We want a single-seat passenger drone that resorts can use for short sightseeing hops along a lake shore. The guest is no pilot, so it flies itself, but they should be able to steer it a little and see where it's going. It takes off from firm ground and lands there. Much of the route is over water, though, so give it a watertight, boat-shaped cabin that floats if it comes down in the lake. Plan on 60 a year.

The passenger counts as 100 kg, and the empty craft should weigh 232 kg. I want 8 minutes of hover with a fifth of the charge left. Pads are 5.2 by 4.2 m, and everything has to stay inside that with the rotors turning. The shelter gives you 1.8 m of height. For transport, the body has to pass a 1.2 m wide door once it's broken down. If any one motor, speed controller or battery circuit quits, it must still land under control. Guests get in and out by themselves, someone outside must be able to open it too, and neither opening nor shutting should take more than 120 N. It lives outdoors in rain and spray, from 0 to 40 °C.

As for making it, we're a light-craft builder with our own machining, sheet and tube work, welding, plastics forming, printing, rubber pressing, finishing and electronics assembly. Our suppliers cast, forge, mould, extrude and spin to order. Nobody in the chain laminates large composite structures, so don't count on that.

The designer's answer:

**What the passenger weighs in thrust**

The mass budget gives 332 kg at take-off. Without laminated structures I expect more: my estimate is about 275 kg empty and 375 kg with the passenger. I size the drives for that.

The load cases are full thrust, a 4 g landing and the loss of one drive. The landing puts 375 × 9.81 × 4 / 4 = 3.7 kN on each of four legs.

**Finding room for rotors beside a cabin**

The pad limits the discs. Four stations beside a 0.9 m wide cabin could have discs of at most (4.2 - 0.9) / 2 = 1.65 m, with no clearance at all. That makes under 8.6 m² of disc area. Six discs of 1.4 m give 9.2 m² with gaps between them, so I choose six stations.

Each station has two rotors turning opposite ways, 306 mm apart. Twelve separate discs of that size would not fit the pad. With twelve drives, one failure takes a twelfth of the rotors, where eight would lose an eighth.

The three rows stand 1,605 mm apart, which leaves at least 205 mm between neighbouring discs. Their common centre is at x = 30, over the seat. The craft covers 4.61 by 3.72 m.

The nose arms leave the hull low, under the canopy. The middle rotors belong abreast of the seat, but an arm straight out from there would pass through the canopy. Their arms therefore start behind the cabin at roof height and sweep forward. The tail arms start further aft and 149 mm lower.

**Turning the rotors directly**

A pair must give 1,000 N at full thrust. Bought outrunners, rated 31 N·m and 41 N·m at peak, drive the propellers without gears. In hover a pair carries 375 × 9.81 / 6 = 613 N. Torque follows thrust, so each motor needs about 41 × 0.613 = 25 N·m. Two sealed 6004 bearings carry each shaft.

At 2,000 rpm that is 5.2 kW a motor. With 91% efficiency the craft draws about 69 kW.

**Arms that come off at the hull**

Folding joints would keep the wiring connected, but they put a hinge where bending is highest. I use plain tubes that slide into sockets. A split collar clamps each arm, and a locking screw secures it.

The middle arm is the worst case, with its rotor axis 910 mm outside the socket. A 50.5 mm tube with a 3.25 mm wall has a section modulus of 5,360 mm³, so full thrust gives 910,000 / 5,360 = 170 MPa. That suits 7075-T6, which yields at about 500 MPa; fatigue at the collar's edge and the lead slots has still to be worked out. The locking holes lie level, near the neutral axis of lift bending.

Each socket sits in a sleeve between two hub plates, which carry the bending across the hull. The motor mounts are slices of one extruded profile. Twelve identical halves a craft justify the die, and only the arm seats and holes need machining.

**A metal frame inside a plastic boat**

A load-bearing hull would need a stiff laminate, which we cannot make. The loads therefore go through a welded 6061 frame: two keel beams, sloping beams, posts and two roof longerons. These are sawn box tubes, joined by laser-cut plates. I estimate under 90 MPa at full thrust, where welded 6061 yields at about 110 MPa; a load test must confirm it. The frame's stress in the 4 g landing is yet to be calculated.

The hull only keeps water out. At 60 a year, forming ASA sheet over plugs fits better than huge moulding tools. Two 5 mm side shells part at the centre line, so each draws off its plug. A tail cone and a removable cap close the rear.

ASA expands by about 70 millionths per kelvin more than aluminium. Over the 970 mm between front and rear rib, 40 K makes 2.7 mm. Ribs and decks therefore end 4 mm short of the shells, in elastic adhesive. Printed fairings cover the tube exits without touching the tubes, and soft sleeves behind them seal the holes.

**Legs that act as springs**

Dampers would add joints and weight, so the skid tube itself is the spring: 38.1 × 1.3 mm 42CrMo4, bent twice in one plane and hardened. Its two legs point different ways, so a one-piece skid could not slide into both hull sleeves. The rear leg therefore ends in a separate 7075 strut. It is pushed up while the skid goes in, then drawn down and screwed.

**Getting in under the rotors**

A side-hinged canopy would swing into the middle discs. This one tips forward 70° on two goosenecks at the nose. It is 4.75 mm acrylic, formed in one piece and bonded to a flat metal rim.

Two 150 N gas springs have a 283 mm lever when it is shut, so they give 300 × 0.283 = 85 N·m toward lifting it. Friction in them holds it part-way. I estimate 65 N at a handle to lift and 100 N on a cord to shut. Two hooks pass centre when closed and can be worked from inside or outside.

**One fault, one rotor**

Each arm has its own battery module with two independent strings, one for each drive. Two modules lie under the seat and four stand behind it. Each string has its own 80 A fuse, contactor and plug.

Hover takes 5.24 kW / 0.91 / 88.8 V = 65 A a drive. The plugs are rated 175 A, above the 141 A peak. The power leads are 16 mm² silicone cable, clamped along the frame and led through the arm. Each module vents through its own hose to the outside.

Flight computer, stick and stop switch connect to two separate 12 V and data channels. The drives arm only when both canopy hooks are home.

**Building it and opening it again**

The frame is welded, its sleeves are honed, and it is painted. Batteries and electronics go in while it is open. Consoles, bulkhead and shells follow, then skids. Arms are built complete on the bench, pushed in and plugged up. Floor, seat and canopy come next, and propellers last, after the spin test.

The service panel, the tail cap and three inspection ports give access later. Removing an arm means releasing its power contacts from their housings, but no wire is cut.

**Against the brief**

- Passenger, 100 kg: to be tested. Installed thrust is 6,000 / (375 × 9.81) = 1.63 times take-off weight, which is thin for control in gusts. Ballasted flights must set a wind limit. Each craft needs a wind gauge for the pad, which radios its reading to the flight computer; above the limit, or without a reading, the craft must refuse to take off. The gauge isn't in the model yet.
- Empty mass, 232 kg: missed, at about 275 kg. Aluminium arms and thick formed shells are the price of having no laminating. I see no cheap cure: can you accept 275 kg, plus what the floats, legs and arm tubes will add?
- Hover, 8 minutes: to be tested. Four fifths of 14.4 kWh lasts 10 minutes at 69 kW, and 8 minutes needs hover below 86 kW. Near that figure each string would draw its fuse's full 80 A, so current is measured before first flight.
- Pad: met in size, at 4.61 by 3.72 m, but not shown for landing. Only (4.2 - 3.72) / 2 = 0.24 m is left at each side, so the landing error must be worked out; if it is larger, the pad needs a landing aid.
- Height: met with the canopy shut, at 1,597 mm over the antennas. Open, the canopy reaches about 2.5 m, so guests must board outside the shelter.
- Door: met, at 1,068 mm over the skids with the arms and collars off. The arms' plugs lie under the floor and behind the service panel, so breaking the craft down is slow.
- One failure: to be tested. The hardest-worked motor should need 30 of its rated 31 N·m and draw 83 A. Its leads bear only 80 A in the bundle, so they need a larger section, or a short-time rating that covers the landing. Above 375 × 31 / 30 = 388 kg at take-off it passes that rating, and a low battery raises the current. Motor and slow fuse must be tested at the new mass on a nearly empty battery; if they can't last until landing, they need a larger size, with cables to match.
- Steering and view: the stick, the display and the clear canopy provide for them. How far the stick may steer is to be tested in flight. Flying itself rests on the flight computer, which must prove it in ballasted flights before a guest boards.
- Getting in and out unaided: missed. The sill is about 770 mm above the ground with no step, and parked blades can reach across the way in, so they must first be turned clear. It needs a step and a handhold, whose places can only be settled with the floats, which want the same room beside the hull. It also needs angle sensors with speed controllers that read them, to park the blades clear; room for the sensors in the motors and a way for their leads have to be worked out. Whether the blades then stay there in wind is to be tested.
- Access and hand force: the hooks can be worked from inside and outside. The 65 and 100 N are to be tested against 120 N.
- Weather, 0 to 40 °C: to be tested on seals and adhesive. The batteries' temperature after a full hover at 40 °C, and their output at 0 °C, must be worked out before release.
- Afloat: missed, weak and still to be tested. I expect it to float with under 200 mm of freeboard, but it has no righting arm and the lowest blades meet the water. It could roll over with the guest inside, so it needs floats on both sides, big enough to keep it upright and the lowest blades out of the water. They add mass and width, lie in the rotors' wash, and must come off to pass the door. The cabin blower's open louvre sits at sill height, where waves or a heel could flood the cabin, so it needs a shut-off valve.
- Sixty a year: the chosen processes suit it, but whether the shop has the hours for more than one craft a week isn't shown and must be reckoned.

Three more weak spots remain. I estimate that the legs stay elastic only to a sink rate of about 0.9 m/s, where 2 m/s is usual. They must be reworked to absorb 2 m/s, which is (2 / 0.9)² = 4.9 times the energy, without passing more than 4 g to the frame; a drop test must confirm it. The arms' first twisting mode probably lies within the rotors' speed range. It must be measured, and the tubes stiffened, with sockets and collars to suit, until it lies above that range and clear of the shake that two-bladed rotors make at twice their speed. The holes for the tail cap's nuts break the rim of the tail cone, which needs a longer lap, with a sure bond for every nut.

The model that follows doesn't have these changes yet. Please don't release it until the floats, legs, arm tubes, step, handhold, blade parking, wind gauge, blower valve and longer tail cone lap are in it, and thrust, hover, landing and the load after one failure are worked out again at the new mass, with the floats in the rotors' wash.

design.py (build123d, millimetres) builds the pieces and their assembly, and ends with product, the parts list, where each made piece names the folder of its shop programs. Its other words: bodies: what moves as one, the first standing still; joins: how the copies of a body hold; joints: a tree, each at 0 in the pose drawn; after: joints that move first; holds_by: the pair that keeps a setting, or hand, or load; stops: copies that meet at the end of a range; loops: pins that close a linkage; cables: drawn only; order: each copy with the way it comes from, and how far; show: about six seconds of the product at work; carries: the load of its use; yearly: how many are made in a year; spec: the ratings, loads, sizes and flows of such a product; drives: what moves each axis; tools: tool points with their payload; balances: it walks, flies, swims or balances; harnesses: wires and cables with their ends, holds and runs, cut to length. Part 1 of 4:

FILE: design.py
"""Single-seat passenger drone: a watertight, boat-shaped cabin on skids, lifted by six coaxial rotor pairs. The nose points to -x, port is -y."""
import math
from functools import cache

from build123d import *


SIDES = (-1, 1)  # port, starboard
UP, DOWN, AFT, FORE = (0, 0, 1), (0, 0, -1), (1, 0, 0), (-1, 0, 0)


def sin(angle):
    return math.sin(math.radians(angle))


def cos(angle):
    return math.cos(math.radians(angle))


def tan(angle):
    return math.tan(math.radians(angle))


# ---- Skin
# Control rows of the hull: x, half beam, heights of keel, widest line and crown, fullness above and below
HULL = [
    (-1375, 0, 630, 630, 630, 0, 0),
    (-1375, 165, 590, 630, 680, -0.05, -0.1),
    (-1230, 305, 415, 630, 860, -0.05, -0.05),
    (-900, 440, 305, 630, 1068, 0, 0.05),
    (-450, 462, 210, 640, 1372, 0.05, 0.1),
    (0, 445, 245, 690, 1440, -0.08, 0.15),
    (380, 418, 285, 800, 1456, -0.02, 0.2),
    (760, 372, 355, 930, 1390, 0.05, 0.1),
    (1100, 325, 575, 1080, 1325, 0.1, 0.1),
    (1400, 265, 850, 1140, 1300, 0.1, 0.1),  # the tail from here on
    (1590, 130, 1080, 1180, 1260, 0, 0),
    (1590, 0, 1180, 1180, 1180, 0, 0),
]
SHELL_T, CONE_T, STRAP_T = 5, 3, 3
BOND = 0.15  # adhesive line between shells
BED_GAP, BED_T, BED_FILLET, LIMBER = 4, 7, 5, 40  # ribs, decks and bulkhead end short of the shells, in beads of elastic adhesive
SHELL_END, CONE_LAP = 1100, 30  # the tail cone is a piece of its own
CAP_X, CAP_SCREWS = 1400, (9.2, range(30, 360, 60))  # the tail cap comes off to reach the tail hub; hull row and angles of its screws
SEAM_W = 50  # butt straps inside the centre seam
GLASS_T = 4.75  # so large a forming needs this wall
SEAL_GAP, SEAL_FREE, SEAL_W = 4.7, 6.3, 10
CANOPY_EDGE = [(-1450, 762), (-170, 700, 900), (260, 845, 600), (495, 1030, 110), (290, 1500), (-1450, 1500)]  # x, z, corner radius
CANOPY_VENTS, VENT_D = [(-850, 770), (-330, 745), (330, 950)], 5  # they air the gap behind the coaming, and hold the canopy for trimming
BLOWER, BLOWER_L, BAY_VENT, AIR_HOLE = (205, 770), 36, (9.65, -15), 64  # fresh air is blown into the cabin, and leaves by bilge, battery bay and tail
SEAL_GRIP, SPONGE_GRIP = 0.7, 1
SEAL_HOLE, SEAL_L = {"arm": 70, "bow": 51, "stern": 48}, {"arm": 100, "bow": 96, "stern": 44}  # soft sleeves seal the tubes in the shells
SEAL_AT = {"nose": 37, "middle": 7, "tail": 39, "bow": 137, "stern": 96}  # from the fairing's mouth
ARM_ROOM, LEG_ROOM = 3, 7.5  # the fairings are only covers: the tubes flex clear of their mouths
COCKPIT_EDGE = [(-1450, 790), (-150, 765, 600), (295, 925, 120), (355, 1240, 150), (250, 1500), (-1450, 1500)]
FAIRING_T = 1.6
NOSE_FAIRING = [(0, 36), (40, 42), (85, 58), (135, 72), (200, 77)]  # distance from the mouth, radius
MIDDLE_CUFF = [(0, 38), (30, 40), (70, 45), (150, 48)]
TAIL_FAIRING = [(0, 36), (50, 42), (105, 58), (180, 84)]
BOW_FAIRING = [(0, 30), (55, 38), (115, 50), (200, 66), (295, 70)]
STERN_FAIRING = [(0, 28), (45, 33), (90, 46), (180, 90)]

# ---- Arms and rotors
LIFT_X, ROW_PITCH = 30, 1605
ARM_STOCK, ARM_D, ARM_WALL, ARM_TIP = (50.8, 3.4), 50.5, 3.25, 89
ARM_INSERT = {"nose": 180, "middle": 160, "tail": 170}  # a shorter arm bottoms in a longer one's socket before it can be locked
SOCKET_STOCK, SOCKET_D, SOCKET_WALL, SOCKET_BORE, BUNG_ROOM = (60.325, 5.2), 60, 5.04, 50.6, 6
SLEEVE_D, SLEEVE_WALL, SLEEVE_FROM, SLEEVE_TO = 66.675, 3.25, 80, 260
SOCKET_SCREWS = (110, 180)
PLATE_T, SHELF_T, RIB_T, CONSOLE_T = 3.04, 1.9, 1.52, 1.21
HUB_HALF = SLEEVE_D / 2 + PLATE_T
LONGERON_H = 76.2
ROWS = ("nose", "middle", "tail")  # the tail pair brings the centre of lift over the seat
ARM_Z = {"nose": 612, "middle": 1245}
ARM_Z["tail"] = ARM_Z["middle"] - 2 * HUB_HALF - LONGERON_H
SWEEP = {"nose": 63, "middle": 57, "tail": 70}  # from the centre line
FACING = {"nose": 180, "middle": 180, "tail": 0}
REACH = {"nose": 1130, "middle": 1385, "tail": 1235}  # from the hub's apex to the motors
MOUTH = {"nose": 415, "middle": 400, "tail": 400}  # to the fairing's mouth
SOCKET_TO = {"nose": 535, "middle": 475, "tail": 475}
APEX = {row: LIFT_X + (k - 1) * ROW_PITCH - cos(FACING[row]) * REACH[row] * cos(SWEEP[row]) for k, row in enumerate(ROWS)}
COLLAR = [(-65, 33), (-60, 36), (-54, 36), (-47, 42.5), (-19, 42.5), (-9, 36.5), (9, 36.5), (19, 42.5), (47, 42.5), (57, 32), (65, 29)]  # along the arm, radius
COLLAR_BAND, COLLAR_SLIT, COLLAR_PLAY = 33, 2, 0.06
COLLAR_SCREW_Y, COLLAR_SEAT, COLLAR_DEPTH, HEAD_ROOM = 35, 12, 17, 11.113
MOUNT_W, MOUNT_H, MOUNT_DECK, MOUNT_GAP = 88, 88, 33, 0.4
JAW_X, JAW_T, JAW_SCREW_Y = 80, 14, 33
MOTOR_D, MOTOR_H, MOTOR_PCD, SHAFT_D = 158, 56, 80, 20
SLOTS, POLES, STACK_Z, STACK = 36, 42, 16, 25
STACK_TOP, BEARING_Z = STACK_Z + STACK, (6, 6 + STACK)
PROP_D, PROP_PITCH, PROP_HUB_D, PROP_HUB_H, PROP_PCD = 1400, 500, 70, 18, 50
BLADE = [(22, 46, 16, 0), (60, 50, 15, 0.1), (110, 76, 14, 0.55), (180, 108, 13, 0.95), (270, 114, 11, 1), (400, 98, 9, 1), (530, 76, 7, 1), (640, 54, 5, 1), (PROP_D / 2, 22, 2.5, 1)]  # radius, chord, thickness, share of the pitch angle
BLADE_ANGLES = (-53, -58, 55, 35, 32, 52, 42, -4, 35, 35, 35, 35)
ESC_X, ESC_L, ESC_W, ESC_H, ESC_Z = -165, 140, 76, 28, 30
SADDLE_T, SADDLE_PITCH, SADDLE_SCREW_Y = 9.53, 114, 32
ESC_END, LEAD_Z, PHASE_X, PHASE_PITCH = ESC_X - ESC_L / 2, 38.5, -114, 12
GLAND_D, GLAND_L = 16, 9  # each controller's leads are soldered in a gland, which is then potted
ESC_LEADS = {"1": (-4.2, -1.5), "2": (4.2, -1.5), "3": (-1, 4), "4": (0, 4), "5": (1, 4)}  # plus, minus, CAN
LEAD_SLOT, LINER_T = (-270, 48, 20), 1.2  # middle, length, width
BOOT = [(0, 52), (23, 52), (62, 33), (80, 33)]  # inboard of the controllers, radius
BOOT_T, BAND_AT, BAND_W, BOOT_PLUG_T = 2.5, 66, 9, 8

# ---- Frame: under 90 MPa at full thrust, where welded 6061 yields at 110
RAIL_Y, TUBE, KEEL_H, BEAM_WALL, STOUT_WALL = 200, 25.4, 101.6, 2, 2.5
FLOOR_Z, BOW_KNEE, STERN_KNEE, RISE = 460, -840, 300, 35
KEEL_Z, SPAN = FLOOR_Z - KEEL_H / 2, 2 * RAIL_Y - TUBE
LONGERON_Z = ARM_Z["middle"] - HUB_HALF - LONGERON_H / 2
LONGERON_UNDER, LONGERON_END = LONGERON_Z - LONGERON_H / 2, 1330
POST_X, POST_LEAN, STERN_POST_X = 225, 13, 700
LONGERON_X = POST_X + (LONGERON_Z - FLOOR_Z) * tan(POST_LEAN) - TUBE / 2
STERN_POST_Z = KEEL_Z + (STERN_POST_X - STERN_KNEE) * tan(RISE) + KEEL_H / 2 / cos(RISE)
FLOOR_BEAMS, FLOOR_SCREW_Y, JOIST_Y = (-790, -345, 55, 180), 150, 120
SMALL_TUBE, TUBE_VENT = 19.05, 4
RIBS = {"front": (FLOOR_BEAMS[0], 345), "middle": (FLOOR_BEAMS[1], 300), "rear": (FLOOR_BEAMS[3], 330)}  # x, top edge in the bilge
FISHPLATE = (46, 92)  # reach each way from a knee's mitre, height
RIVET_NUTS, SINK = {4: (6, 2), 6: (9, 2.5), 8: (11, 3.1)}, 1  # by thread: hole, wall
BOW_WALL_T, BRACE_T, BRACE_Z, CABLE_BAR_Z, SHOULDER_AT, BELT_Y = 6.35, 2.28, 455, 910, 672, 60
PANEL_SCREWS = (110, 340, 570)  # along the posts
BULKHEAD_T, DECK_Z, CONSOLE_X, CONSOLE_Y, TOE_L = 1.21, 700, FLOOR_BEAMS[0] - 15, 290, 180
HAND_HOLE, FLOOR_HOLE_X, CONSOLE_HOLE = 125, -660, (-415, 565)
FOAM = (290, 80, 210)  # a reserve of 19 litres in all; the sealed hull does the floating

# ---- Skids
SKID_D, SKID_WALL, SKID_R = 38.1, 1.3, 200  # hardened chrome-moly; the legs are the springs, elastic to 4 g, a sink rate of 0.9 m/s
SKID_Y, SKID_FRONT, SKID_REAR, SKID_LEAN, SKID_BEND = 515, -825, 650, 36, 64
STRUT_D, STRUT_WALL, BOW_SLEEVE_D, BOW_SLEEVE_L, STERN_SLEEVE_D, LEG_PLAY = 34.925, 4.5, 50.8, 165, 44.45, 0.5
BOW_CLIMB = sin(SKID_BEND) * cos(SKID_LEAN)
BOW_TOP = (ARM_Z["nose"] - HUB_HALF - SKID_D / 2) / BOW_CLIMB  # along the legs, from the runner
BOW_SLANT = math.degrees(math.acos(BOW_CLIMB))
BOW_LEG, BOW_MOUTH = BOW_TOP - SKID_D / 2 * tan(BOW_SLANT) - 0.2, 365  # the leg stands against the hub plate
STERN_MOUTH, STERN_TOP, STERN_SLEEVE_L, STRUT_INSERT = 386, 770, 235, 80
STERN_LEG = STERN_MOUTH - 3
LEG_SCREWS = (25, 55)  # from each end of a strut
DRAIN_X, DRAIN_D = 1150, 4  # low in each runner, beside its line on the ground

# ---- Batteries and electrics
MODULE = (140, 176, 300)  # standing, sockets on top
MODULE_Y, SOCKET_Y, SOCKET_H, CHARGE_X = 95.5, 46, 4, -34
DRIVE_SOCKET, BUS_SOCKET = (42, 34), (42, 64)
POWER_SOCKET = (31, 60)  # rim round an Anderson SB175 housing, 25 x 54
TRAY_L, TRAY_H, BAR_W, BAR_T, BAR_END, BAR_GROOVE, ROD_FOOT = 360, 110, 25, 6.35, 11, 2, 5.5
STERN_WALL_X = SKID_REAR - STERN_SLEEVE_D / 2 - PLATE_T
TRAYS = [(-145, 300), (STERN_WALL_X - TRAY_L / 2, 402)]  # middle x, underside z
PACKS = [(MODULE[2], MODULE[0]), (2 * MODULE[0], MODULE[2])]  # length and height of what each tray holds
CHOCK_L, CHOCK_PAD_T = SPAN - 8, 4
CHOCK_X = [(length + SMALL_TUBE) / 2 + 0.8 * CHOCK_PAD_T for length, _ in PACKS]
FRONT_INLET, REAR_INLET, INLET_D, INLET_L = (-400, 668), (400, -310), 25, 24  # in the port console and in the bulkhead
BLOWER_LEAD = (320, 330)  # through the bulkhead
BULKHEAD_LEADS = [(BLOWER_LEAD[0], side * BLOWER_LEAD[1]) for side in SIDES]
BILGE_SHELF, BILGE_WINDOW, ROOF_SHELF = (-577, 366), (-602, 120), (490, 170)  # middle x, length
BOARD, BOARD_HOLES, BOARD_Y, STANDOFF_H = (160, 76, 2), (150, 66), 115, 10
HUB_PORTS = {1: (50, 26), 2: (50, -26), 3: (-25, 26), 4: (-25, -26), 5: (-50, 26), 6: (-50, -26), 7: (0, -26), 8: (25, 26), 9: (25, -26), 10: (0, 26), 11: (66, 0), 12: (-70, 0)}
PUMP_X, RADAR_X, HANGER_PITCH = -451, -710, 48
PUMP_SPOUT = (50, 62)  # reach, depth under the shelf
COMPUTER, COMPUTER_HOLES, COMPUTER_PITCH, SMA = (100, 80, 34), (114, 60), 18, (22, 5)  # sockets: pitch; height and length of the coax ones
ANTENNA, ANTENNA_TOP, MAST_D, MAST_HOLE, GROMMET_Z, BOSS_H, BASE_H = (672, 215), 1597, 14, 19, 1324, 9, 12
ANTENNA_FOOT, RADIO_X, WHIP_L = ARM_Z["middle"] + HUB_HALF + BOSS_H, 1300, 160
OUTLET_D, OUTLET_NECK, HOSE_GRIP = 25, 6, 18
OUTLETS = [(PUMP_X, 640), (-413, 640), (-375, 640), (500, 900), (500, 830), (600, 900), (600, 830)]  # x, z to starboard: bilge water, then each module's vent gas
BUNDLE_D, LOOM_D, HOSE_D, CHARGE_D, BUS_D, CLAMP_H, LOOM_Z = 19.8, 15, 16, 9.5, 6, 14, 405

# ---- Canopy fittings
HINGE, HINGE_Y, HINGE_T, CANOPY_OPEN = (-1325, 690), 60, 6.35, 70
RIM_Z, RIM_T, RIM_Y, RIM_END, RIM_BEAD = 800, 4.76, 400, -165, 3
SILL, SILL_Z = (-280, 395, 160, 80), DECK_Z + PLATE_T  # middle, length, width
BRACKET, BRACKET_T, BRACKET_L, BRACKET_PIN = 31.75, 6.35, 40, 21
BRACKET_SCREWS = [(x, 19) for x in (-11, 11)]
STRUT_FOOT, STRUT_HEAD, STRUT_BOSS_H = (BOW_KNEE, KEEL_Z), (-1050, RIM_Z - BRACKET_PIN), 12  # the springs' lever shrinks as the weight's does
STRUT_Y = RAIL_Y + TUBE / 2 + PLATE_T + STRUT_BOSS_H
PIVOT_D, PIVOT_L, PIVOT_THREAD, STRIKER_L = 8, 8, 11, 20  # ISO 7379
LATCH_X, LATCH_BLOCK, LATCH_SCREWS = -240, (50.8, TUBE, 28), [(x, 19) for x in (-17, 17)]  # block: length, height, depth
SPINDLE_D, SPINDLE_SQUARE, SPINDLE_COLLAR, WAVE_H, HANDLE_HOLE = 14, 9, 18, 1.6, 24
LATCH_THROW, HOOK_R, PAST_CENTRE, STOP_R, STOP_PIN_D, KNOB_AT = 90, 52, 7, 16, 6, 85
LATCH_Z, STRIKER_Y = RIM_Z - TUBE / 2, RIM_Y + 4
HANDLE_L, HANDLE_FROM, HANDLE_OUT, SQUARE_L = 100, LATCH_BLOCK[2] + 3, 80, 11
SENSOR_AT, SENSOR_GAP = (-28, -7), 2  # from the striker pin; it sees the hook's toe only once that is past centre
SENSOR_D, SENSOR_L, SENSOR_THREAD, SENSOR_LEAD = 12, 34, 24, (9, 0, 30)
REEL, REEL_D = (-320, -410), 50  # the cord by which the passenger draws the canopy down

# ---- Seat and controls
SEAT_T, SEAT_W, SEAT_FRONT, SEAT_X, SEAT_LEAN, SEAT_BACK = 1.9, 380, -362, 86, 14, 765
SEAT_RAIL_H, BELT_PAD_D, BELT_HOLE = 9.525, 25, 8.4
SEAT_Z = FLOOR_Z + SHELF_T + SEAT_RAIL_H + SEAT_T / 2
BELT_SLOT, BELT_WINDOW, CUSHION_T, CUSHION_R = 650, (24, 62, 10), 45, 12
LAP_ANCHOR, LAP_Z, LUG_T = (-10, 486), SEAT_Z + SEAT_T / 2 + CUSHION_T + 1.2, 9.53
LAP_Y, SPINE_Y = RAIL_Y + TUBE / 2 + LUG_T, 97
PEDESTAL_X, PEDESTAL, PEDESTAL_T, PANEL_Z = -470, (203.2, 101.6), 1.6, 700
PANEL_T, PANEL_TILT, PANEL_RISE, DISPLAY_AT = 4.76, 65, 200, 148
DISPLAY, VESA = (165, 230, 22), 75
STICK_X, STICK_HOLES, STOP_X = -420, 48, -500

# Box tubes: width, height, wall, length, bevel at each end
BOX_TUBES = {
    "keel_beam": (TUBE, KEEL_H, 3.1, STERN_KNEE - BOW_KNEE, RISE / 2, -RISE / 2),
    "bow_beam": (TUBE, KEEL_H, STOUT_WALL, (ARM_Z["nose"] - HUB_HALF - KEEL_Z) / sin(RISE), RISE / 2, RISE - 90),
    "stern_beam": (TUBE, KEEL_H, BEAM_WALL, (ARM_Z["tail"] - HUB_HALF - KEEL_Z) / sin(RISE), RISE / 2, RISE - 90),
    "longeron": (TUBE, LONGERON_H, STOUT_WALL, LONGERON_END - LONGERON_X, POST_LEAN, 0),
    "main_post": (TUBE, TUBE, RIVET_NUTS[4][1], (LONGERON_UNDER - FLOOR_Z) / cos(POST_LEAN), -POST_LEAN, -POST_LEAN),
    "stern_post": (TUBE, TUBE, 2, LONGERON_UNDER - STERN_POST_Z, -RISE, 0),
    "floor_beam": (TUBE, TUBE, RIVET_NUTS[6][1], SPAN, 0, 0),
    "shoulder_beam": (TUBE, TUBE, RIVET_NUTS[8][1], SPAN, 0, 0),
    "cross_tube": (TUBE, TUBE, 1.5, SPAN, 0, 0),
    "hub_web": (TUBE, SLEEVE_D, 3.1, 100, 0, 0),
    "floor_joist": (SMALL_TUBE, SMALL_TUBE, 2, FLOOR_BEAMS[1] - FLOOR_BEAMS[0] - TUBE, 0, 0),
    "battery_chock": (SMALL_TUBE, SMALL_TUBE, RIVET_NUTS[6][1], CHOCK_L, 0, 0),
    "battery_beam": (TUBE, TUBE, 2, 2 * CHOCK_X[1] + 2 * BAR_END, 0, 0),
    "pedestal": (PEDESTAL[1], PEDESTAL[0], PEDESTAL_T, PANEL_Z - FLOOR_Z - SHELF_T, 0, 0),
}
SOCKET_ROWS = {"nose_socket": "nose", "upper_socket": "middle", "tail_socket": "tail"}
# Round tubes: diameter, wall, length, bevel at the far end
ROUND_TUBES = {
    "arm_sleeve": (SLEEVE_D, SLEEVE_WALL, SLEEVE_TO - SLEEVE_FROM, 0),
    **{name: (SOCKET_D, SOCKET_WALL, SOCKET_TO[row] - SLEEVE_FROM, 0) for name, row in SOCKET_ROWS.items()},
    **{f"{row}_arm": (ARM_D, ARM_WALL, REACH[row] + ARM_TIP - SOCKET_TO[row] + ARM_INSERT[row], 0) for row in ROWS},
    "bow_sleeve": (BOW_SLEEVE_D, (BOW_SLEEVE_D - SKID_D - LEG_PLAY) / 2, BOW_SLEEVE_L, -BOW_SLANT),
    "stern_sleeve": (STERN_SLEEVE_D, (STERN_SLEEVE_D - STRUT_D - LEG_PLAY) / 2, STERN_SLEEVE_L, 0),
    "leg_strut": (STRUT_D, STRUT_WALL, STERN_TOP - STERN_LEG + STRUT_INSERT, 0),
}


# Folded sheets: thickness, inside radius, corners of the middle line in x, z
TRAY_HALF, TOE_X = (SPAN - RIB_T) / 2, BOW_KNEE + (KEEL_H + SHELF_T) / 2 * tan(RISE / 2)
PANEL_KNEE = PEDESTAL_X - PEDESTAL[0] / 2 - 8
GROMMET_X = PANEL_KNEE + 36
FOLDS = {
    "battery_tray": (RIB_T, 2, [(-TRAY_HALF, TRAY_H), (-TRAY_HALF, RIB_T / 2), (TRAY_HALF, RIB_T / 2), (TRAY_HALF, TRAY_H)]),
    "floor": (SHELF_T, 2.5, [(TOE_X - TOE_L * cos(RISE), FLOOR_Z + SHELF_T / 2 + TOE_L * sin(RISE)), (TOE_X, FLOOR_Z + SHELF_T / 2), (203, FLOOR_Z + SHELF_T / 2)]),
    "console": (CONSOLE_T, 1.5, [(RAIL_Y + 1, FLOOR_Z + CONSOLE_T / 2), (CONSOLE_Y, FLOOR_Z + CONSOLE_T / 2), (CONSOLE_Y, DECK_Z - CONSOLE_T / 2), (470, DECK_Z - CONSOLE_T / 2)]),
    "seat_pan": (SEAT_T, 2.5, [(SEAT_FRONT, SEAT_Z), (SEAT_X, SEAT_Z), (SEAT_X + SEAT_BACK * sin(SEAT_LEAN), SEAT_Z + SEAT_BACK * cos(SEAT_LEAN))]),
    "instrument_panel": (PANEL_T, 7, [(PANEL_KNEE - PANEL_RISE * cos(PANEL_TILT), PANEL_Z + PANEL_T / 2 + PANEL_RISE * sin(PANEL_TILT)), (PANEL_KNEE, PANEL_Z + PANEL_T / 2), (PEDESTAL_X + PEDESTAL[0] / 2 + 3, PANEL_Z + PANEL_T / 2)]),
}


# ---- Frames of reference
def at(origin, x=(1, 0, 0), z=(0, 0, 1)):
    return Plane(origin, x_dir=x, z_dir=z).location


def point(frame, x=0, y=0, z=0):
    return [round(v, 3) for v in (frame * Pos(x, y, z)).position]


def way(frame, x=0, y=0, z=0):
    return [round(v, 6) for v in (frame * Pos(x, y, z)).position - frame.position]


FLIP, UPRIGHT, ACROSS = Rot(180, 0, 0), Plane.XZ.location, Pos(0, -SPAN / 2, 0) * Rot(0, 0, 90)
HUBS = {row: Pos(APEX[row], 0, ARM_Z[row]) * Rot(0, 0, FACING[row]) for row in ROWS}
ARMS = [(row, HUBS[row] * Rot(0, 0, side * cos(FACING[row]) * SWEEP[row])) for row in ROWS for side in SIDES]  # x runs out along the arm
ROOTS = [(row, arm if row == "nose" else arm * FLIP) for row, arm in ARMS]  # z is the side from which the sockets' screws go in
STATIONS = [arm * Pos(REACH[row], 0, 0) for row, arm in ARMS]
HALVES = [station * turn for station in STATIONS for turn in (Pos(), FLIP)]  # upper, lower
MOTORS = [half * Pos(0, 0, MOUNT_H) for half in HALVES]
ROTORS = [Pos(motor.position) * Rot(0, 0, angle) * (FLIP if k % 2 else Pos()) for k, (motor, angle) in enumerate(zip(MOTORS, BLADE_ANGLES))]
SPINS = [(-1) ** (k // 4 + k // 2 + k) for k in range(12)]  # 1 is anticlockwise from above
BOW_BEAM = Pos(BOW_KNEE, 0, KEEL_Z) * Rot(0, 0, 180) * Rot(0, -RISE, 0)
STERN_BEAM = Pos(STERN_KNEE, 0, KEEL_Z) * Rot(0, -RISE, 0)
POST = Pos(POST_X, 0, FLOOR_Z) * Rot(0, POST_LEAN - 90, 0)
BULKHEAD = POST * Pos(0, 0, TUBE / 2)
BACKREST = Pos(SEAT_X, 0, SEAT_Z) * Rot(0, SEAT_LEAN - 90, 0) * Pos(0, 0, SEAT_T / 2)
DASH = Pos(PANEL_KNEE, 0, PANEL_Z + PANEL_T / 2) * Rot(0, 0, 180) * Rot(0, -PANEL_TILT, 0) * Pos(DISPLAY_AT, 0, PANEL_T / 2)
SKIDS = [Pos(SKID_FRONT, side * SKID_Y, SKID_D / 2) * Rot(90 + side * SKID_LEAN, 0, 0) for side in SIDES]  # each loop lies in its xy plane
BOW_LEGS = [skid * Rot(0, 0, 180 - SKID_BEND) for skid in SKIDS]  # x runs up the leg
STERN_LEGS = [skid * Pos(SKID_REAR - SKID_FRONT, 0, 0) * Rot(0, 0, 90) for skid in SKIDS]
ARM_MOUTHS = [arm * Pos(MOUTH[row], 0, 0) * Rot(0, -90, 0) for row, arm in ARMS]  # z points into the hull
BOW_MOUTHS = [leg * Pos(BOW_MOUTH, 0, 0) * Plane.YZ.location for leg in BOW_LEGS]
STERN_MOUTHS = [leg * Pos(STERN_MOUTH, 0, 0) * Plane.YZ.location for leg in STERN_LEGS]
MOTOR_HOLES = [(MOTOR_PCD / 2 * cos(a), MOTOR_PCD / 2 * sin(a)) for a in (45, 135, 225, 315)]
PROP_HOLES = [(PROP_PCD / 2 * cos(a), PROP_PCD / 2 * sin(a)) for a in range(30, 360, 60)]


def grid(dx, dy):
    return [(i * dx / 2, j * dy / 2) for i in SIDES for j in SIDES]


# ---- Shared features
def outline(corners):
    """A sketch through corners (x, y) or (x, y, radius)."""
    if sum(a[0] * b[1] - a[1] * b[0] for a, b in zip(corners, corners[1:] + corners[:1])) < 0:
        corners = corners[::-1]
    with BuildSketch() as sketch:
        Polygon(*[c[:2] for c in corners], align=None)
        for x, y, radius in (c for c in corners if len(c) == 3):
            fillet(sketch.vertices().sort_by_distance((x, y, 0))[0], radius)
    return sketch.sketch


def both_sides(half):
    """The corners of one half, and their mirror images across the x axis."""
    return half + [(c[0], -c[1], *c[2:]) for c in half[::-1]]


def oblong(length, width, radius):
    return outline(both_sides([(-length / 2, width / 2, radius), (length / 2, width / 2, radius)]))


def plate(sketch, thickness, holes=()):
    """A flat piece with holes (x, y, diameter)."""
    with BuildPart() as part:
        extrude(sketch, thickness, dir=(0, 0, 1))
        for x, y, d in holes:
            with Locations((x, y, thickness)):
                Hole(d / 2)
    return part.part


def turned(profile):
    """A body of revolution about z through corners (radius, z)."""
    with BuildPart() as part:
        revolve(Plane.XZ * outline(profile), Axis.Z)
    return part.part


def ring(outer, inner, z0, z1):
    return turned([(inner / 2, z0), (outer / 2, z0), (outer / 2, z1), (inner / 2, z1)])


def rod(start, direction, d, length):
    return Solid.make_cylinder(d / 2, length, Plane(tuple(start), z_dir=tuple(direction)))


def block(x0, x1, y0, y1, z0, z1):
    return Solid.make_box(x1 - x0, y1 - y0, z1 - z0, Plane((x0, y0, z0)))


def tube_holes(name):
    """Holes drilled down into a tube: place along it, diameter, kind. Closed tubes are vented for welding."""
    for_nuts = lambda thread, *places: [(x, RIVET_NUTS[thread][0], "sunk") for x in places]
    across = lambda y: [BOX_TUBES[name][3] / 2 + side * y for side in SIDES]
    if name.endswith("_arm"):
        return [(ROUND_TUBES[name][2] - ARM_TIP - JAW_X, 6.2, "through")]
    if name == "battery_beam":
        return [(x, 7, "through") for x in across(CHOCK_X[1])]
    if name in SOCKET_ROWS:
        return [(r - SLEEVE_FROM, 5, "tapped") for r in SOCKET_SCREWS]
    if name in ("cross_tube", "stern_post", "floor_joist", "bow_beam", "stern_beam"):
        return [(x, TUBE_VENT, "plain") for x in ((40,) if name == "bow_beam" else (50, BOX_TUBES[name][3] - 50 - 50 * (name == "stern_beam")))]
    if name in (nutted := {"floor_beam": (6, FLOOR_SCREW_Y), "shoulder_beam": (8, BELT_Y), "battery_chock": (6, MODULE_Y)}):
        return for_nuts(nutted[name][0], *across(nutted[name][1]))
    return {
        "arm_sleeve": [(r - SLEEVE_FROM, 5.5, "plain") for r in SOCKET_SCREWS],
        "main_post": for_nuts(4, *PANEL_SCREWS),
        "stern_sleeve": [(STERN_SLEEVE_L - x, 6.6, "plain") for x in LEG_SCREWS],
        "leg_strut": [(x, 6, "tapped") for end in LEG_SCREWS for x in (end, ROUND_TUBES["leg_strut"][2] - end)],
    }.get(name, [])


def locking_holes(name):
    """The locking screw's hole lies level, where lift doesn't stress the tube: start, direction, diameter, depth."""
    d, wall, length, _ = ROUND_TUBES[name]
    if name in SOCKET_ROWS:
        side = 1 if SOCKET_ROWS[name] == "nose" else -1
        return [((length - COLLAR_BAND, side * (d / 2 + 1), 0), (0, -side, 0), 6.2, wall + 2)]
    if name.endswith("_arm"):
        return [((ARM_INSERT[name.removesuffix("_arm")] - COLLAR_BAND, d / 2 + 1, 0), (0, -1, 0), 6.2, wall + 2)]
    return []


def socket_depth(name):
    return ARM_INSERT[SOCKET_ROWS[name]] + BUNG_ROOM


def box_tube(name):
    w, h, wall, length, start, end = BOX_TUBES[name]
    a, b = h / 2 * tan(start), h / 2 * tan(end)
    with BuildPart() as part:
        extrude(Plane.XZ * outline([(-a, -h / 2), (length - b, -h / 2), (length + b, h / 2), (a, h / 2)]), w / 2, both=True)
        Box(4 * length, w - 2 * wall, h - 2 * wall, mode=Mode.SUBTRACT)
        for x, d, kind in tube_holes(name):
            with Locations((x, 0, h / 2)):
                if kind == "sunk":
                    CounterSinkHole(d / 2, d / 2 + SINK, h / 2, 90)
                else:
                    Hole(d / 2, h if kind == "through" else h / 2)
    return part.part


def round_tube(name):
    d, wall, length, bevel = ROUND_TUBES[name]
    with BuildPart() as part:
        with BuildSketch(Plane.YZ):
            Circle(d / 2)
            Circle(d / 2 - wall, mode=Mode.SUBTRACT)
        extrude(amount=length + d)
        split(bisect_by=Plane((length, 0, 0), z_dir=(-1, 0, tan(bevel))))
        for x, hole, kind in tube_holes(name):
            add(rod((x, 0, d), (0, 0, -1), hole, 2 * d if kind == "through" else d), mode=Mode.SUBTRACT)
        for hole in locking_holes(name):
            add(rod(*hole), mode=Mode.SUBTRACT)
        if name in SOCKET_ROWS:
            add(rod((length, 0, 0), FORE, SOCKET_BORE, socket_depth(name)), mode=Mode.SUBTRACT)
        if name.endswith("_arm"):  # the controllers' leads go in above and below
            with BuildSketch(), Locations((length - ARM_TIP + LEAD_SLOT[0], 0)):
                SlotOverall(*LEAD_SLOT[1:])
            extrude(amount=d, both=True, mode=Mode.SUBTRACT)
    return part.part


def band(line, thickness, radius):
    """The section of a strip that follows a line, with round bends."""
    spots = [Vector(*p) for p in line]
    ways = [(b - a).normalized() for a, b in zip(spots, spots[1:])]
    faces = []
    for side in SIDES:
        corners = []
        for spot, a, b in zip(spots, ways[:1] + ways, ways + ways[-1:]):
            corner, turn = spot + Vector(0, 0, side).cross(a + b) * (thickness / 2 / (1 + a.dot(b))), side * a.cross(b).Z
            corners.append((corner.X, corner.Y, radius + thickness * (turn < 0)) if abs(turn) > 1e-6 else (corner.X, corner.Y))
        faces.append(corners)
    return outline(faces[0] + faces[1][::-1])


def folded(name, y0, y1, holes=()):
    """A folded sheet from y0 to y1, with upright holes (x, y, diameter)."""
    thickness, radius, line = FOLDS[name]
    with BuildPart() as part:
        extrude(Plane.XZ.offset(-y0) * band(line, thickness, radius), y1 - y0, dir=(0, 1, 0))
        for x, y, d in holes:
            add(rod((x, y, -1), (0, 0, 1), d, 1000), mode=Mode.SUBTRACT)
    return part.part


# ---- Skin
def skin_point(s, turn):
    """The hull's surface, s rows from the nose and at an angle round its section."""
    rows = [[2 * a - b for a, b in zip(HULL[0], HULL[1])], *HULL, [2 * a - b for a, b in zip(HULL[-1], HULL[-2])]]
    f = s % 1
    weights = ((1 - f) ** 3, 3 * f**3 - 6 * f**2 + 4, -3 * f**3 + 3 * f**2 + 3 * f + 1, f**3)
    x, half, keel, beam, crown, above, below = (sum(w * row[i] for w, row in zip(weights, rows[int(s):])) / 6 for i in range(7))
    rise, skew = sin(turn), (keel + crown - 2 * beam) / (crown - keel)
    full = 1 + rise**2 * (above + below + (above - below) * rise) / 2
    return Vector(x, half * cos(turn) * full, (keel + crown + (crown - keel) * (rise - skew) / (1 - skew * rise)) / 2)


def skin_spot(s, turn, step=0.001):
    """A point of the hull and its outward normal."""
    normal = (skin_point(s, turn + 1) - skin_point(s, turn - 1)).cross(skin_point(s + step, turn) - skin_point(s - step, turn))
    return skin_point(s, turn), normal.normalized()


def on_skin(s, turn, proud):
    """A frame on the hull; z points outward."""
    spot, normal = skin_spot(s, turn)
    return at(spot + normal * proud, normal.cross(Vector(AFT)), normal)


@cache
def skin_sections(count=45, around=32, tip=0.08):
    """Points and outward normals of the sections from nose to tail."""
    return [[skin_spot(tip + (len(HULL) - 1 - 2 * tip) * i / (count - 1), 360 * k / around - 67.5) for k in range(around)] for i in range(count)]


@cache
def skin(proud):
    """The solid hull, grown or shrunk evenly."""
    sections = [[spot + normal * proud for spot, normal in section] for section in skin_sections()]
    for end in (0, -1):
        x = sum(p.X for p in sections[end]) / len(sections[end])
        sections[end] = [Vector(x, p.Y, p.Z) for p in sections[end]]
    return Solid.make_loft([Wire([Edge.make_spline(s, periodic=True, parameters=list(range(len(s) + 1)))]) for s in sections])


def rind(outer, inner, plane):
    """The wall between two skins, on the side of a plane that it faces."""
    off_plane = lambda face: abs(plane.to_local_coords(face.position_at(0.5, 0.5)).Z) + (face.geom_type != GeomType.PLANE)
    outside, inside = (skin(proud).split(plane).faces().sort_by(off_plane) for proud in (outer, inner))
    rim = Face(outside[0].outer_wire(), [inside[0].outer_wire()])
    return Solid(Shell([rim, *outside[1:], *inside[1:]]))


def skin_section(frame, proud=-SHELL_T - BED_GAP):
    """The hull's inside in the xy plane of a frame, in that frame's coordinates."""
    return Plane(frame).to_local_coords((skin(proud) & Face.make_rect(5000, 5000, Plane(frame))).faces()[0])


def on_side(x, z, side=1, proud=0):
    """A frame on the hull's flank; z points outward."""
    spot, normal = skin(proud).find_intersection_points(Axis((x, side * 600, z), (0, -side, 0)))[0]
    return at(spot, normal.cross(Vector(UP)), normal)


CAP_INSIDE = CONE_T + 2 * BOND
OUTLET_PLACES, BLOWER_PLACE = [on_side(*spot) for spot in OUTLETS], on_side(*BLOWER)
HANDLE_PLACES = [on_side(LATCH_X, LATCH_Z, side, SEAL_GAP + GLASS_T) for side in SIDES]
BAY_VENTS = [on_skin(BAY_VENT[0], turn, CAP_INSIDE + CONE_T) for turn in (180 - BAY_VENT[1], BAY_VENT[1])]
CAP_PLACES = [on_skin(CAP_SCREWS[0], turn, CAP_INSIDE + CONE_T) for turn in CAP_SCREWS[1]]


def skin_holes(places, d):
    """Holes square to the skin: start, direction, diameter, depth."""
    return [(point(place, z=1), way(place, z=-1), d, 15) for place in places]


def seal_hole(mouth, kind):
    return point(mouth, z=-20), way(mouth, z=1), SEAL_HOLE[kind], 260


def shell_holes(side):
    """Where sockets, legs, antenna, outlets and blower pass a shell."""
    k = SIDES.index(side)
    holes = [seal_hole(ARM_MOUTHS[k], "arm"), seal_hole(ARM_MOUTHS[2 + k], "arm"), seal_hole(BOW_MOUTHS[k], "bow"), seal_hole(STERN_MOUTHS[k], "stern")]
    holes.append(([ANTENNA[0], side * ANTENNA[1], 1380], DOWN, MAST_HOLE, 90))
    return holes + (skin_holes(OUTLET_PLACES, OUTLET_D) + skin_holes([BLOWER_PLACE], AIR_HOLE)) * k


HANDLE_HOLES = [(point(Pos(0, 4 * side, 0) * place), (0, -side, 0), HANDLE_HOLE, 14) for side, place in zip(SIDES, HANDLE_PLACES)]
CONE_HOLES = [seal_hole(mouth, "arm") for mouth in ARM_MOUTHS[4:]] + skin_holes(CAP_PLACES, 7)
CAP_HOLES = skin_holes(BAY_VENTS, AIR_HOLE) + skin_holes(CAP_PLACES, 5)


def shell(side):
    with BuildPart() as part:
        add(rind(0, -SHELL_T, Plane((0, side * BOND / 2, 0), z_dir=(0, side, 0))))
        split(bisect_by=Plane.YZ.offset(SHELL_END), keep=Keep.BOTTOM)
        extrude(Plane.XZ * outline(COCKPIT_EDGE), 600, both=True, mode=Mode.SUBTRACT)
        add([rod(*hole) for hole in shell_holes(side)], mode=Mode.SUBTRACT)
    return part.part


def make_port_shell():
    return shell(-1)


def make_starboard_shell():
    return shell(1)


def make_tail_cone():
    with BuildPart() as part:
        add(rind(BOND + CONE_T, BOND, Plane.YZ.offset(SHELL_END - CONE_LAP)))
        split(bisect_by=Plane.YZ.offset(CAP_X + CONE_LAP), keep=Keep.BOTTOM)
        add([rod(*hole) for hole in CONE_HOLES], mode=Mode.SUBTRACT)
    return part.part


def make_tail_cap():
    with BuildPart() as part:
        add(rind(CAP_INSIDE + CONE_T, CAP_INSIDE, Plane.YZ.offset(CAP_X)))
        add([rod(*hole) for hole in CAP_HOLES], mode=Mode.SUBTRACT)
    return part.part


def make_cap_nut():
    """Its flange is bonded inside the cone."""
    return turned([(2, 0), (3.4, 0), (3.4, -CONE_T), (7, -CONE_T), (7, -CONE_T - 1), (3.4, -CONE_T - 1), (3.4, -7), (2, -7)])


def bedding_lines(margin):
    """Ribs, side deck and bulkhead as seen from the side, with a margin all round, drawn out across the hull."""
    x0, _, z0 = point(BULKHEAD)
    wall = lambda z, ahead: (x0 + (z - z0) * tan(POST_LEAN) - ahead / cos(POST_LEAN), z)
    top, under, front, nose = DECK_Z + margin, DECK_Z - CONSOLE_T - margin, BULKHEAD_T + margin, CONSOLE_X - margin
    teeth = [corner for x, _ in RIBS.values() for corner in ((x - margin, under), (x - margin, 0), (x + RIB_T + margin, 0), (x + RIB_T + margin, under))]
    bulkhead = [wall(under, front), wall(FLOOR_Z - margin, front), wall(FLOOR_Z - margin, -margin), wall(1500, -margin), wall(1500, front), wall(top, front)]
    return extrude(Plane.XZ * outline([(nose, top), (nose, under), *teeth, *bulkhead]), 600, both=True)


def bedding(side):
    """Beads on the shell that hold the edges of the sheets; they take up tolerance and unlike expansion."""
    beads, edges = bedding_lines(BED_FILLET), skin(-SHELL_T - BED_GAP) & bedding_lines(0.05)
    with BuildPart() as part:
        add(rind(-SHELL_T, -SHELL_T - BED_T, Plane((0, side * LIMBER, 0), z_dir=(0, side, 0))))
        add(beads, mode=Mode.INTERSECT)
        add(edges, mode=Mode.SUBTRACT)
    return part.part


def make_port_bedding():
    return bedding(-1)


def make_starboard_bedding():
    return bedding(1)


SEAMS = {"keel_strap": (-1320, 1060, 600, -1), "roof_strap": (450, 1060, 1250, 1)}  # from x, to x, a height inside the hull, down or up


def seam_strap(name):
    x0, x1, z, up = SEAMS[name]
    with BuildPart() as part:
        add(rind(-SHELL_T - BOND, -SHELL_T - BOND - STRAP_T, Plane((0, 0, z), z_dir=(0, 0, up))))
        add(block(x0, x1, -SEAM_W / 2, SEAM_W / 2, 0, 1500), mode=Mode.INTERSECT)
    return part.part


def make_keel_strap():
    return seam_strap("keel_strap")


def make_roof_strap():
    return seam_strap("roof_strap")


def make_canopy():
    with BuildPart() as part:
        add(rind(SEAL_GAP + GLASS_T, SEAL_GAP, Plane.XY.offset(HINGE[1])))
        extrude(Plane.XZ * outline(CANOPY_EDGE), 600, both=True, mode=Mode.INTERSECT)
        add([rod((x, -600, z), (0, 1, 0), VENT_D, 1200) for x, z in CANOPY_VENTS] + [rod(*hole) for hole in HANDLE_HOLES], mode=Mode.SUBTRACT)
    return part.part


def make_canopy_seal():
    edge = outline(CANOPY_EDGE)
    strip = offset(edge, -5) - offset(edge, -5 - SEAL_W)
    with BuildPart() as part:
        add(rind(SEAL_FREE, 0, Plane.XY.offset(HINGE[1])))
        extrude(Plane.XZ * strip, 600, both=True, mode=Mode.INTERSECT)
    return part.part


def louvre(depth):
    """A slotted cap on a spigot."""
    r = AIR_HOLE / 2 - 0.1
    with BuildPart() as part:
        add(turned([(r - 2, -depth), (r, -depth), (r, 0.1), (r + 6, 0.1), (r + 4, 3), (0, 3), (0, 0.1), (r - 2, 0.1)]))
        for y in range(-24, 25, 8):
            extrude(Pos(0, y) * oblong(2 * math.sqrt((r - 2.5) ** 2 - (abs(y) + 3) ** 2), 6, 2), 3, mode=Mode.SUBTRACT)
    return part.part


def make_bay_vent():
    return louvre(14)


def make_cabin_blower():
    with BuildPart() as part:
        add([louvre(BLOWER_L), rod((0, 0, -BLOWER_L), UP, 26, 25)])
        with Locations((0, 0, 12 - BLOWER_L)), PolarLocations(21, 7):
            Box(19, 14, 1.2, rotation=(40, 0, 0))
    return part.part


def seal_size(kind):
    """Outside and inside diameter of a sleeve, which is bonded in a shell's hole and grips the tube."""
    tube, grip, squeeze = {"arm": (SOCKET_D, SPONGE_GRIP, SPONGE_GRIP), "bow": (SKID_D, SEAL_GRIP, 0.3), "stern": (STRUT_D, SEAL_GRIP, 0.3)}[kind]
    return SEAL_HOLE[kind] + 2 * squeeze, tube - 2 * grip


def make_arm_seal():
    return ring(*seal_size("arm"), 0, SEAL_L["arm"])


def make_bow_seal():
    return ring(*seal_size("bow"), 0, SEAL_L["bow"])


def make_stern_seal():
    return ring(*seal_size("stern"), 0, SEAL_L["stern"])


def fairing(mouth, rows, tube, proud=BOND):
    """A flared sleeve round a tube, standing on its mouth and trimmed to the hull."""
    bore, neck = tube / 2 + (ARM_ROOM if tube == SOCKET_D else LEG_ROOM), 6
    outer = [(r, z) for z, r in rows]
    inner = [(outer[0][0] - FAIRING_T + 0.6, neck)] + [(r - FAIRING_T, z) for r, z in outer[1:]]
    hull = skin(proud).moved(mouth.inverse())
    with BuildPart() as part:
        with BuildSketch(Plane.XZ):
            with BuildLine():
                Spline(*outer)
                Spline(*inner)
                Line(outer[-1], inner[-1])
                Polyline(outer[0], (bore, 0), (bore, neck), inner[0])
            make_face()
        revolve(axis=Axis.Z)
        add(hull, mode=Mode.SUBTRACT)
    return part.part


def mirrored(piece):
    with BuildPart() as part:
        add(piece)
        mirror(about=Plane.XZ, mode=Mode.REPLACE)
    return part.part


def make_starboard_nose_fairing():
    return fairing(ARM_MOUTHS[1], NOSE_FAIRING, SOCKET_D)


def make_port_nose_fairing():
    return mirrored(make_starboard_nose_fairing())


def make_starboard_arm_cuff():
    return fairing(ARM_MOUTHS[3], MIDDLE_CUFF, SOCKET_D)


def make_port_arm_cuff():
    return mirrored(make_starboard_arm_cuff())


def make_starboard_tail_fairing():
    return fairing(ARM_MOUTHS[5], TAIL_FAIRING, SOCKET_D, CONE_T + 2 * BOND)


def make_port_tail_fairing():
    return mirrored(make_starboard_tail_fairing())


def make_starboard_bow_fairing():
    return fairing(BOW_MOUTHS[1], BOW_FAIRING, SKID_D)


def make_port_bow_fairing():
    return mirrored(make_starboard_bow_fairing())


def make_starboard_stern_fairing():
    return fairing(STERN_MOUTHS[1], STERN_FAIRING, STRUT_D)


def make_port_stern_fairing():
    return mirrored(make_starboard_stern_fairing())


# ---- Frame
def make_keel_beam():
    return box_tube("keel_beam")


def make_bow_beam():
    return box_tube("bow_beam")


def make_stern_beam():
    return box_tube("stern_beam")


def make_longeron():
    return box_tube("longeron")


def make_main_post():
    return box_tube("main_post")


def make_stern_post():
    return box_tube("stern_post")


def make_floor_beam():
    return box_tube("floor_beam")


def make_shoulder_beam():
    return box_tube("shoulder_beam")


def make_cross_tube():
    return box_tube("cross_tube")


def make_hub_web():
    return box_tube("hub_web")


def make_floor_joist():
    return box_tube("floor_joist")


def make_battery_chock():
    return box_tube("battery_chock")


def make_pedestal():
    return box_tube("pedestal")


def make_arm_sleeve():
    return round_tube("arm_sleeve")


def make_bow_sleeve():
    return round_tube("bow_sleeve")


def make_stern_sleeve():
    return round_tube("stern_sleeve")


def make_leg_strut():
    return round_tube("leg_strut")


def make_nose_socket():
    return round_tube("nose_socket")


def make_upper_socket():
    return round_tube("upper_socket")


def make_tail_socket():
    return round_tube("tail_socket")


def make_nose_arm():
    return round_tube("nose_arm")


def make_middle_arm():
    return round_tube("middle_arm")


def make_tail_arm():
    return round_tube("tail_arm")


def on_arm(row, along, beside=0):
    """A place on a hub plate."""
    return along * cos(SWEEP[row]) + beside * sin(SWEEP[row]), along * sin(SWEEP[row]) - beside * cos(SWEEP[row])


def hub_plate(row, more=()):
    """Two of these carry the arms' bending across the hull; the cables come through the window behind the sleeves."""
    front, back, edge = on_arm(row, SLEEVE_TO, 45), on_arm(row, SLEEVE_TO, -45), RAIL_Y + 18
    half, windows = [(*front, 6), (*back, 6), (5, edge, 40), (-87, edge, 6)], [Pos(-32, 0) * oblong(70, 150, 25)]
    if row == "nose":  # the goosenecks dip into it
        half.insert(0, (205, 85, 30))
        windows += [Pos(143, side * (HINGE_Y + HINGE_T / 2)) * oblong(76, 16, 7) for side in SIDES]
    screws = [(x, side * y, 5.5) for x, y in (on_arm(row, r) for r in SOCKET_SCREWS) for side in SIDES]
    return plate(outline(both_sides(half)) - windows, PLATE_T, screws + list(more))


def make_nose_hub_plate():
    return hub_plate("nose")


def make_middle_hub_plate():
    return hub_plate("middle", [(APEX["middle"] - ANTENNA[0], side * ANTENNA[1], 7) for side in SIDES])  # room for the tap under each antenna boss


def make_tail_hub_plate():
    return hub_plate("tail", [(RADIO_X - APEX["tail"], 0, 7)])


def make_antenna_boss():
    return plate(Circle(SMALL_TUBE / 2), BOSS_H, [(0, 0, 6)])


def make_strut_boss():
    return plate(Circle(SMALL_TUBE / 2), STRUT_BOSS_H, [(0, 0, 6)])


def make_fishplate():
    """Laps a knee of the keel; its y axis lies on the mitre."""
    reach, high = FISHPLATE
    ends = [(reach * cos(RISE / 2) - v * sin(RISE / 2), reach * sin(RISE / 2) + v * cos(RISE / 2), 12) for v in (-high / 2, high / 2)]
    mitre = high / 2 / cos(RISE / 2)
    return plate(outline([(0, -mitre), *ends, (0, mitre), *[(-x, y, r) for x, y, r in ends[::-1]]]), PLATE_T)


def make_bow_bulkhead():
    return plate(outline(both_sides([(-150, SPAN / 2, 6), (0, SPAN / 2)])), BOW_WALL_T, [(-80, y, 80) for y in (-55, 55)])


def make_bow_brace():
    """Holds the bulkhead's lower edge, and with it the bow legs, fore and aft."""
    return plate(outline(both_sides([(x, SPAN / 2) for x in BRACE_X])), BRACE_T, [(sum(BRACE_X) / 2, y, 56) for y in (-80, 0, 80)])


def make_stern_bulkhead():
    """One each side of the stern sleeves: with them they make a box across the hull."""
    screws = [point(leg, STERN_TOP - x) for leg in STERN_LEGS for x in LEG_SCREWS]
    edge = outline(both_sides([(TRAYS[1][1] - 1, 135, 20), (430, SPAN / 2, 5), (690, SPAN / 2, 6), (660, 100, 60)]))
    return plate(edge, PLATE_T, [(500, 0, 130)] + [(z, y, 7) for _, y, z in screws])


def rib(name):
    """A frame under both keel beams, from deck to deck: it backs the hull's bottom and carries the consoles."""
    x, top = RIBS[name]
    wall, y, keel, deck = CONSOLE_Y + CONSOLE_T / 2, RAIL_Y + TUBE / 2, FLOOR_Z - KEEL_H, DECK_Z - CONSOLE_T
    loom = [(y, LOOM_Z + 22), (y + 38, LOOM_Z + 22, 15), (y + 38, LOOM_Z - 22, 15), (y, LOOM_Z - 22)] * (name != "front")
    half = [(500, 200), (500, deck), (wall + 3, deck), (wall, deck - 3), (wall, FLOOR_Z), (y, FLOOR_Z), *loom, (y, keel), (SPAN / 2 - 5, keel), (160, top, 15)]
    sheet = outline(half + [(-c[0], *c[1:]) for c in half[::-1]]) & skin_section(Plane.YZ.offset(x + RIB_T * (x > HULL[4][0])).location)
    limber = Pos(0, sheet.bounding_box().min.Y) * oblong(2 * LIMBER - 10, 28, 10)  # bilge water runs through
    return plate(sheet - limber, RIB_T, [(side * 345, 600, 56) for side in SIDES])


def make_front_rib():
    return rib("front")


def make_middle_rib():
    return rib("middle")


def make_rear_rib():
    return rib("rear")


def make_skid():
    length = SKID_REAR - SKID_FRONT
    with BuildPart() as part:
        with BuildLine() as path:
            FilletPolyline((length, STERN_LEG), (length, 0), (0, 0), (-BOW_LEG * cos(SKID_BEND), BOW_LEG * sin(SKID_BEND)), radius=SKID_R)
        with BuildSketch(Plane((length, STERN_LEG, 0), z_dir=(0, -1, 0))):
            Circle(SKID_D / 2)
            Circle(SKID_D / 2 - SKID_WALL, mode=Mode.SUBTRACT)
        sweep(path=path.wire())
        add([rod((length, STERN_LEG - STRUT_INSERT + x, 0), (1, 0, 0), 6.6, SKID_D) for x in LEG_SCREWS], mode=Mode.SUBTRACT)
        add(rod((DRAIN_X, 0, 0), (0, -1, 0), DRAIN_D, SKID_D), mode=Mode.SUBTRACT)
    return part.part


# ---- Arms
def collar_bore():
    """The stepped bore with its lead-ins: along the arm, radius."""
    end, wide, narrow = COLLAR[-1][0], (SOCKET_D + COLLAR_PLAY) / 2, (ARM_D + COLLAR_PLAY) / 2
    return [(-end, wide + 1), (1 - end, wide), (0, wide), (0, narrow), (end - 1, narrow), (end, narrow + 1)]

def make_arm_collar():
    """Slit along one side: one band grips the socket, the other the arm."""
    with BuildPart() as part:
        revolve(outline(COLLAR + collar_bore()[::-1]), Axis.X)
        add(block(-70, 70, 0, 50, -COLLAR_SLIT / 2, COLLAR_SLIT / 2), mode=Mode.SUBTRACT)
        for x in (-COLLAR_BAND, COLLAR_BAND):
            for z, d in ((-COLLAR_DEPTH, 6), (0, 6.6), (COLLAR_SEAT, HEAD_ROOM)):
                add(rod((x, COLLAR_SCREW_Y, z), (0, 0, 1), d, 50), mode=Mode.SUBTRACT)
            add(block(x - HEAD_ROOM / 2, x + HEAD_ROOM / 2, COLLAR_SCREW_Y, 50, COLLAR_SEAT, 50), mode=Mode.SUBTRACT)
        add(rod((-COLLAR_BAND, 0, 0), (0, 0, 1), 6, 50), mode=Mode.SUBTRACT)  # the locking screw
    return part.part


def mount_section():
    inner, outer = JAW_X - JAW_T / 2, JAW_X + JAW_T / 2
    half = [(inner, MOUNT_DECK - 5, 2), (inner, MOUNT_GAP), (outer, MOUNT_GAP), (outer, MOUNT_DECK, 1.5), (18, MOUNT_DECK, 4), (18, MOUNT_H - 7, 4), (42, MOUNT_H - 7, 2), (42, MOUNT_H, 1)]
    return outline(half + [(-c[0], *c[1:]) for c in half[::-1]]) - Pos(0, 57) * oblong(29, 48, 5)


def make_motor_mount():
    """One of two like halves: two jaws on the arm, a hollow neck and the motor's seat."""
    section = mount_section()
    with BuildPart() as part:
        extrude(Plane.XZ * section, MOUNT_W / 2, both=True)
        add(rod((-100, 0, 0), (1, 0, 0), ARM_D, 200), mode=Mode.SUBTRACT)
        for x, y in MOTOR_HOLES:
            add(rod((x, y, 0), (0, 0, 1), 6.6, MOUNT_H), mode=Mode.SUBTRACT)
            add(rod((x, y, 0), (0, 0, 1), 11, MOUNT_DECK), mode=Mode.SUBTRACT)  # way in for screw and driver
        for x, y in grid(2 * JAW_X, 2 * JAW_SCREW_Y):
            add(rod((x, y, 0), (0, 0, 1), 6.6 if y > 0 else 6, MOUNT_DECK), mode=Mode.SUBTRACT)
        add(rod((-JAW_X, 0, 0), (0, 0, 1), 5.98, MOUNT_DECK), mode=Mode.SUBTRACT)
    return part.part


def make_motor_stator():
    with BuildPart() as part:
        add(turned([(18, 0), (53, 0), (55, 2), (55, 10), (26, 10), (26, STACK_TOP + 2), (21, STACK_TOP + 2), (21, BEARING_Z[1]), (18, BEARING_Z[1]), (18, 18), (21, 18), (21, 6), (18, 6)]))
        add(block(-MOTOR_D / 2 - 5, -50, -19, 19, 0, 10))  # lead guide
        with BuildSketch(Plane.XY.offset(STACK_Z)):
            Circle(58)
            Circle(52, mode=Mode.SUBTRACT)
            with PolarLocations(39, 6):
                Rectangle(28, 6)
            with PolarLocations(64, SLOTS):
                Rectangle(15, 4.6)
        extrude(amount=STACK)
        add([rod((x, y, 0), (0, 0, 1), 6, 10) for x, y in MOTOR_HOLES], mode=Mode.SUBTRACT)
    return part.part


def make_motor_winding():
    with BuildPart() as part:
        add(ring(122, 117, 11, 13))
        with Locations((0, 0, STACK_Z + STACK / 2)), PolarLocations(64, SLOTS):
            Box(11, 9.4, STACK + 7)
            Box(12, 4.6, STACK, mode=Mode.SUBTRACT)
    return part.part


def make_motor_bearing():
    return turned([(10.02, 0), (13.5, 0), (13.5, 0.6), (18, 0.6), (18, 0), (21, 0), (21, 12), (18, 12), (18, 11.4), (13.5, 11.4), (13.5, 12), (10.02, 12)])  # 6004-2RS


def make_motor_bell():
    r, shaft, z = MOTOR_D / 2, SHAFT_D / 2, STACK_TOP
    with BuildPart() as part:
        add(turned([(0, 2), (13, 2), (13, 5.95), (shaft - 0.02, 5.95), (shaft - 0.02, z + 2.05), (13, z + 2.05), (13, z + 4), (35, z + 4), (37, z + 9), (r - 4, z + 6), (r - 4, 12), (r - 1, 12), (r, 13),
                    (r, z + 7), (r - 3, z + 10), (37, z + 13), (35, MOTOR_H), (shaft, MOTOR_H), (shaft, MOTOR_H + 11), (shaft - 1, MOTOR_H + 12), (0, MOTOR_H + 12)]))
        vent = outline(both_sides([(42, 10, 4), (69, 21, 4)]))
        for angle in range(0, 360, 45):
            extrude(Pos(0, 0, z + 5) * Rot(0, 0, angle) * vent, 10, mode=Mode.SUBTRACT)
        add([rod((x, y, MOTOR_H), DOWN, 6, 11) for x, y in PROP_HOLES], mode=Mode.SUBTRACT)
    return part.part


def make_motor_magnets():
    with BuildPart() as part:
        add(ring(MOTOR_D - 8, 144, STACK_Z - 2, STACK_TOP + 1))
        with Locations((0, 0, STACK_Z + (STACK + 1) / 2)), PolarLocations(73, POLES):
            Box(6, 1.6, STACK + 1, mode=Mode.SUBTRACT)
    return part.part


def propeller(spin):
    """Two blades of even pitch; spin 1 lifts when it turns anticlockwise."""
    foil = [(-0.6, 0.02), (-0.3, 0.33), (0.1, 0.6), (0.33, 0.36), (0.4, 0), (0.33, -0.3), (0.1, -0.4), (-0.3, -0.22), (-0.6, -0.06)]
    sections = []
    for radius, chord, thick, share in BLADE:
        angle = share * math.degrees(math.atan(PROP_PITCH / (math.tau * radius)))
        spots = [Vector(radius, spin * (u * chord * cos(angle) - v * thick * sin(angle)), u * chord * sin(angle) + v * thick * cos(angle) - 0.1 * thick) for u, v in foil]
        sections.append(Wire([Edge.make_spline(spots, parameters=[0, 1, 2.2, 3.2, 4, 4.8, 5.8, 7, 8]), Edge.make_line(spots[-1], spots[0])]))
    blade = Solid.make_loft(sections)
    with BuildPart() as part:
        Cylinder(PROP_HUB_D / 2 + 3, PROP_HUB_H)
        with PolarLocations(0, 2):
            add(blade)
        Hole(SHAFT_D / 2 + 0.02)
        with Locations(*PROP_HOLES):
            Hole(3.2)
    return part.part


def make_ccw_propeller():
    return propeller(1)


def make_cw_propeller():
    return propeller(-1)


def make_pressure_plate():
    return plate(Circle(PROP_HUB_D / 2), PLATE_T, [(0, 0, SHAFT_D)] + [(x, y, 6.6) for x, y in PROP_HOLES])


def make_speed_controller():
    with BuildPart() as part:
        extrude(oblong(ESC_L, ESC_W, 4), 4)
        extrude(oblong(ESC_L, 54, 4), 18)
        extrude(oblong(SADDLE_PITCH - 16, ESC_W, 4), 18)
        add(block(PHASE_X - ESC_X - 8, PHASE_X - ESC_X + 8, -20, 20, 18, 22))  # phase sockets
        add(rod((-ESC_L / 2, 0, LEAD_Z - ESC_Z), FORE, GLAND_D, GLAND_L))
        with Locations((-12, 0, ESC_H - 5)), GridLocations(0, 8, 1, 9):
            Box(70, 2, 10)
        with GridLocations(SADDLE_PITCH, 2 * SADDLE_SCREW_Y, 2, 2):
            Hole(2.25)
    return part.part


def make_saddle():
    with BuildPart() as part:
        add(plate(oblong(ESC_W, 2 * ESC_Z, 2), SADDLE_T, [(0, 0, ARM_D + 0.3)]))
        add([rod((x, y, SADDLE_T / 2), (0, -y, 0), 4, 12) for x, y in grid(2 * SADDLE_SCREW_Y, 2 * ESC_Z)], mode=Mode.SUBTRACT)
    return part.part
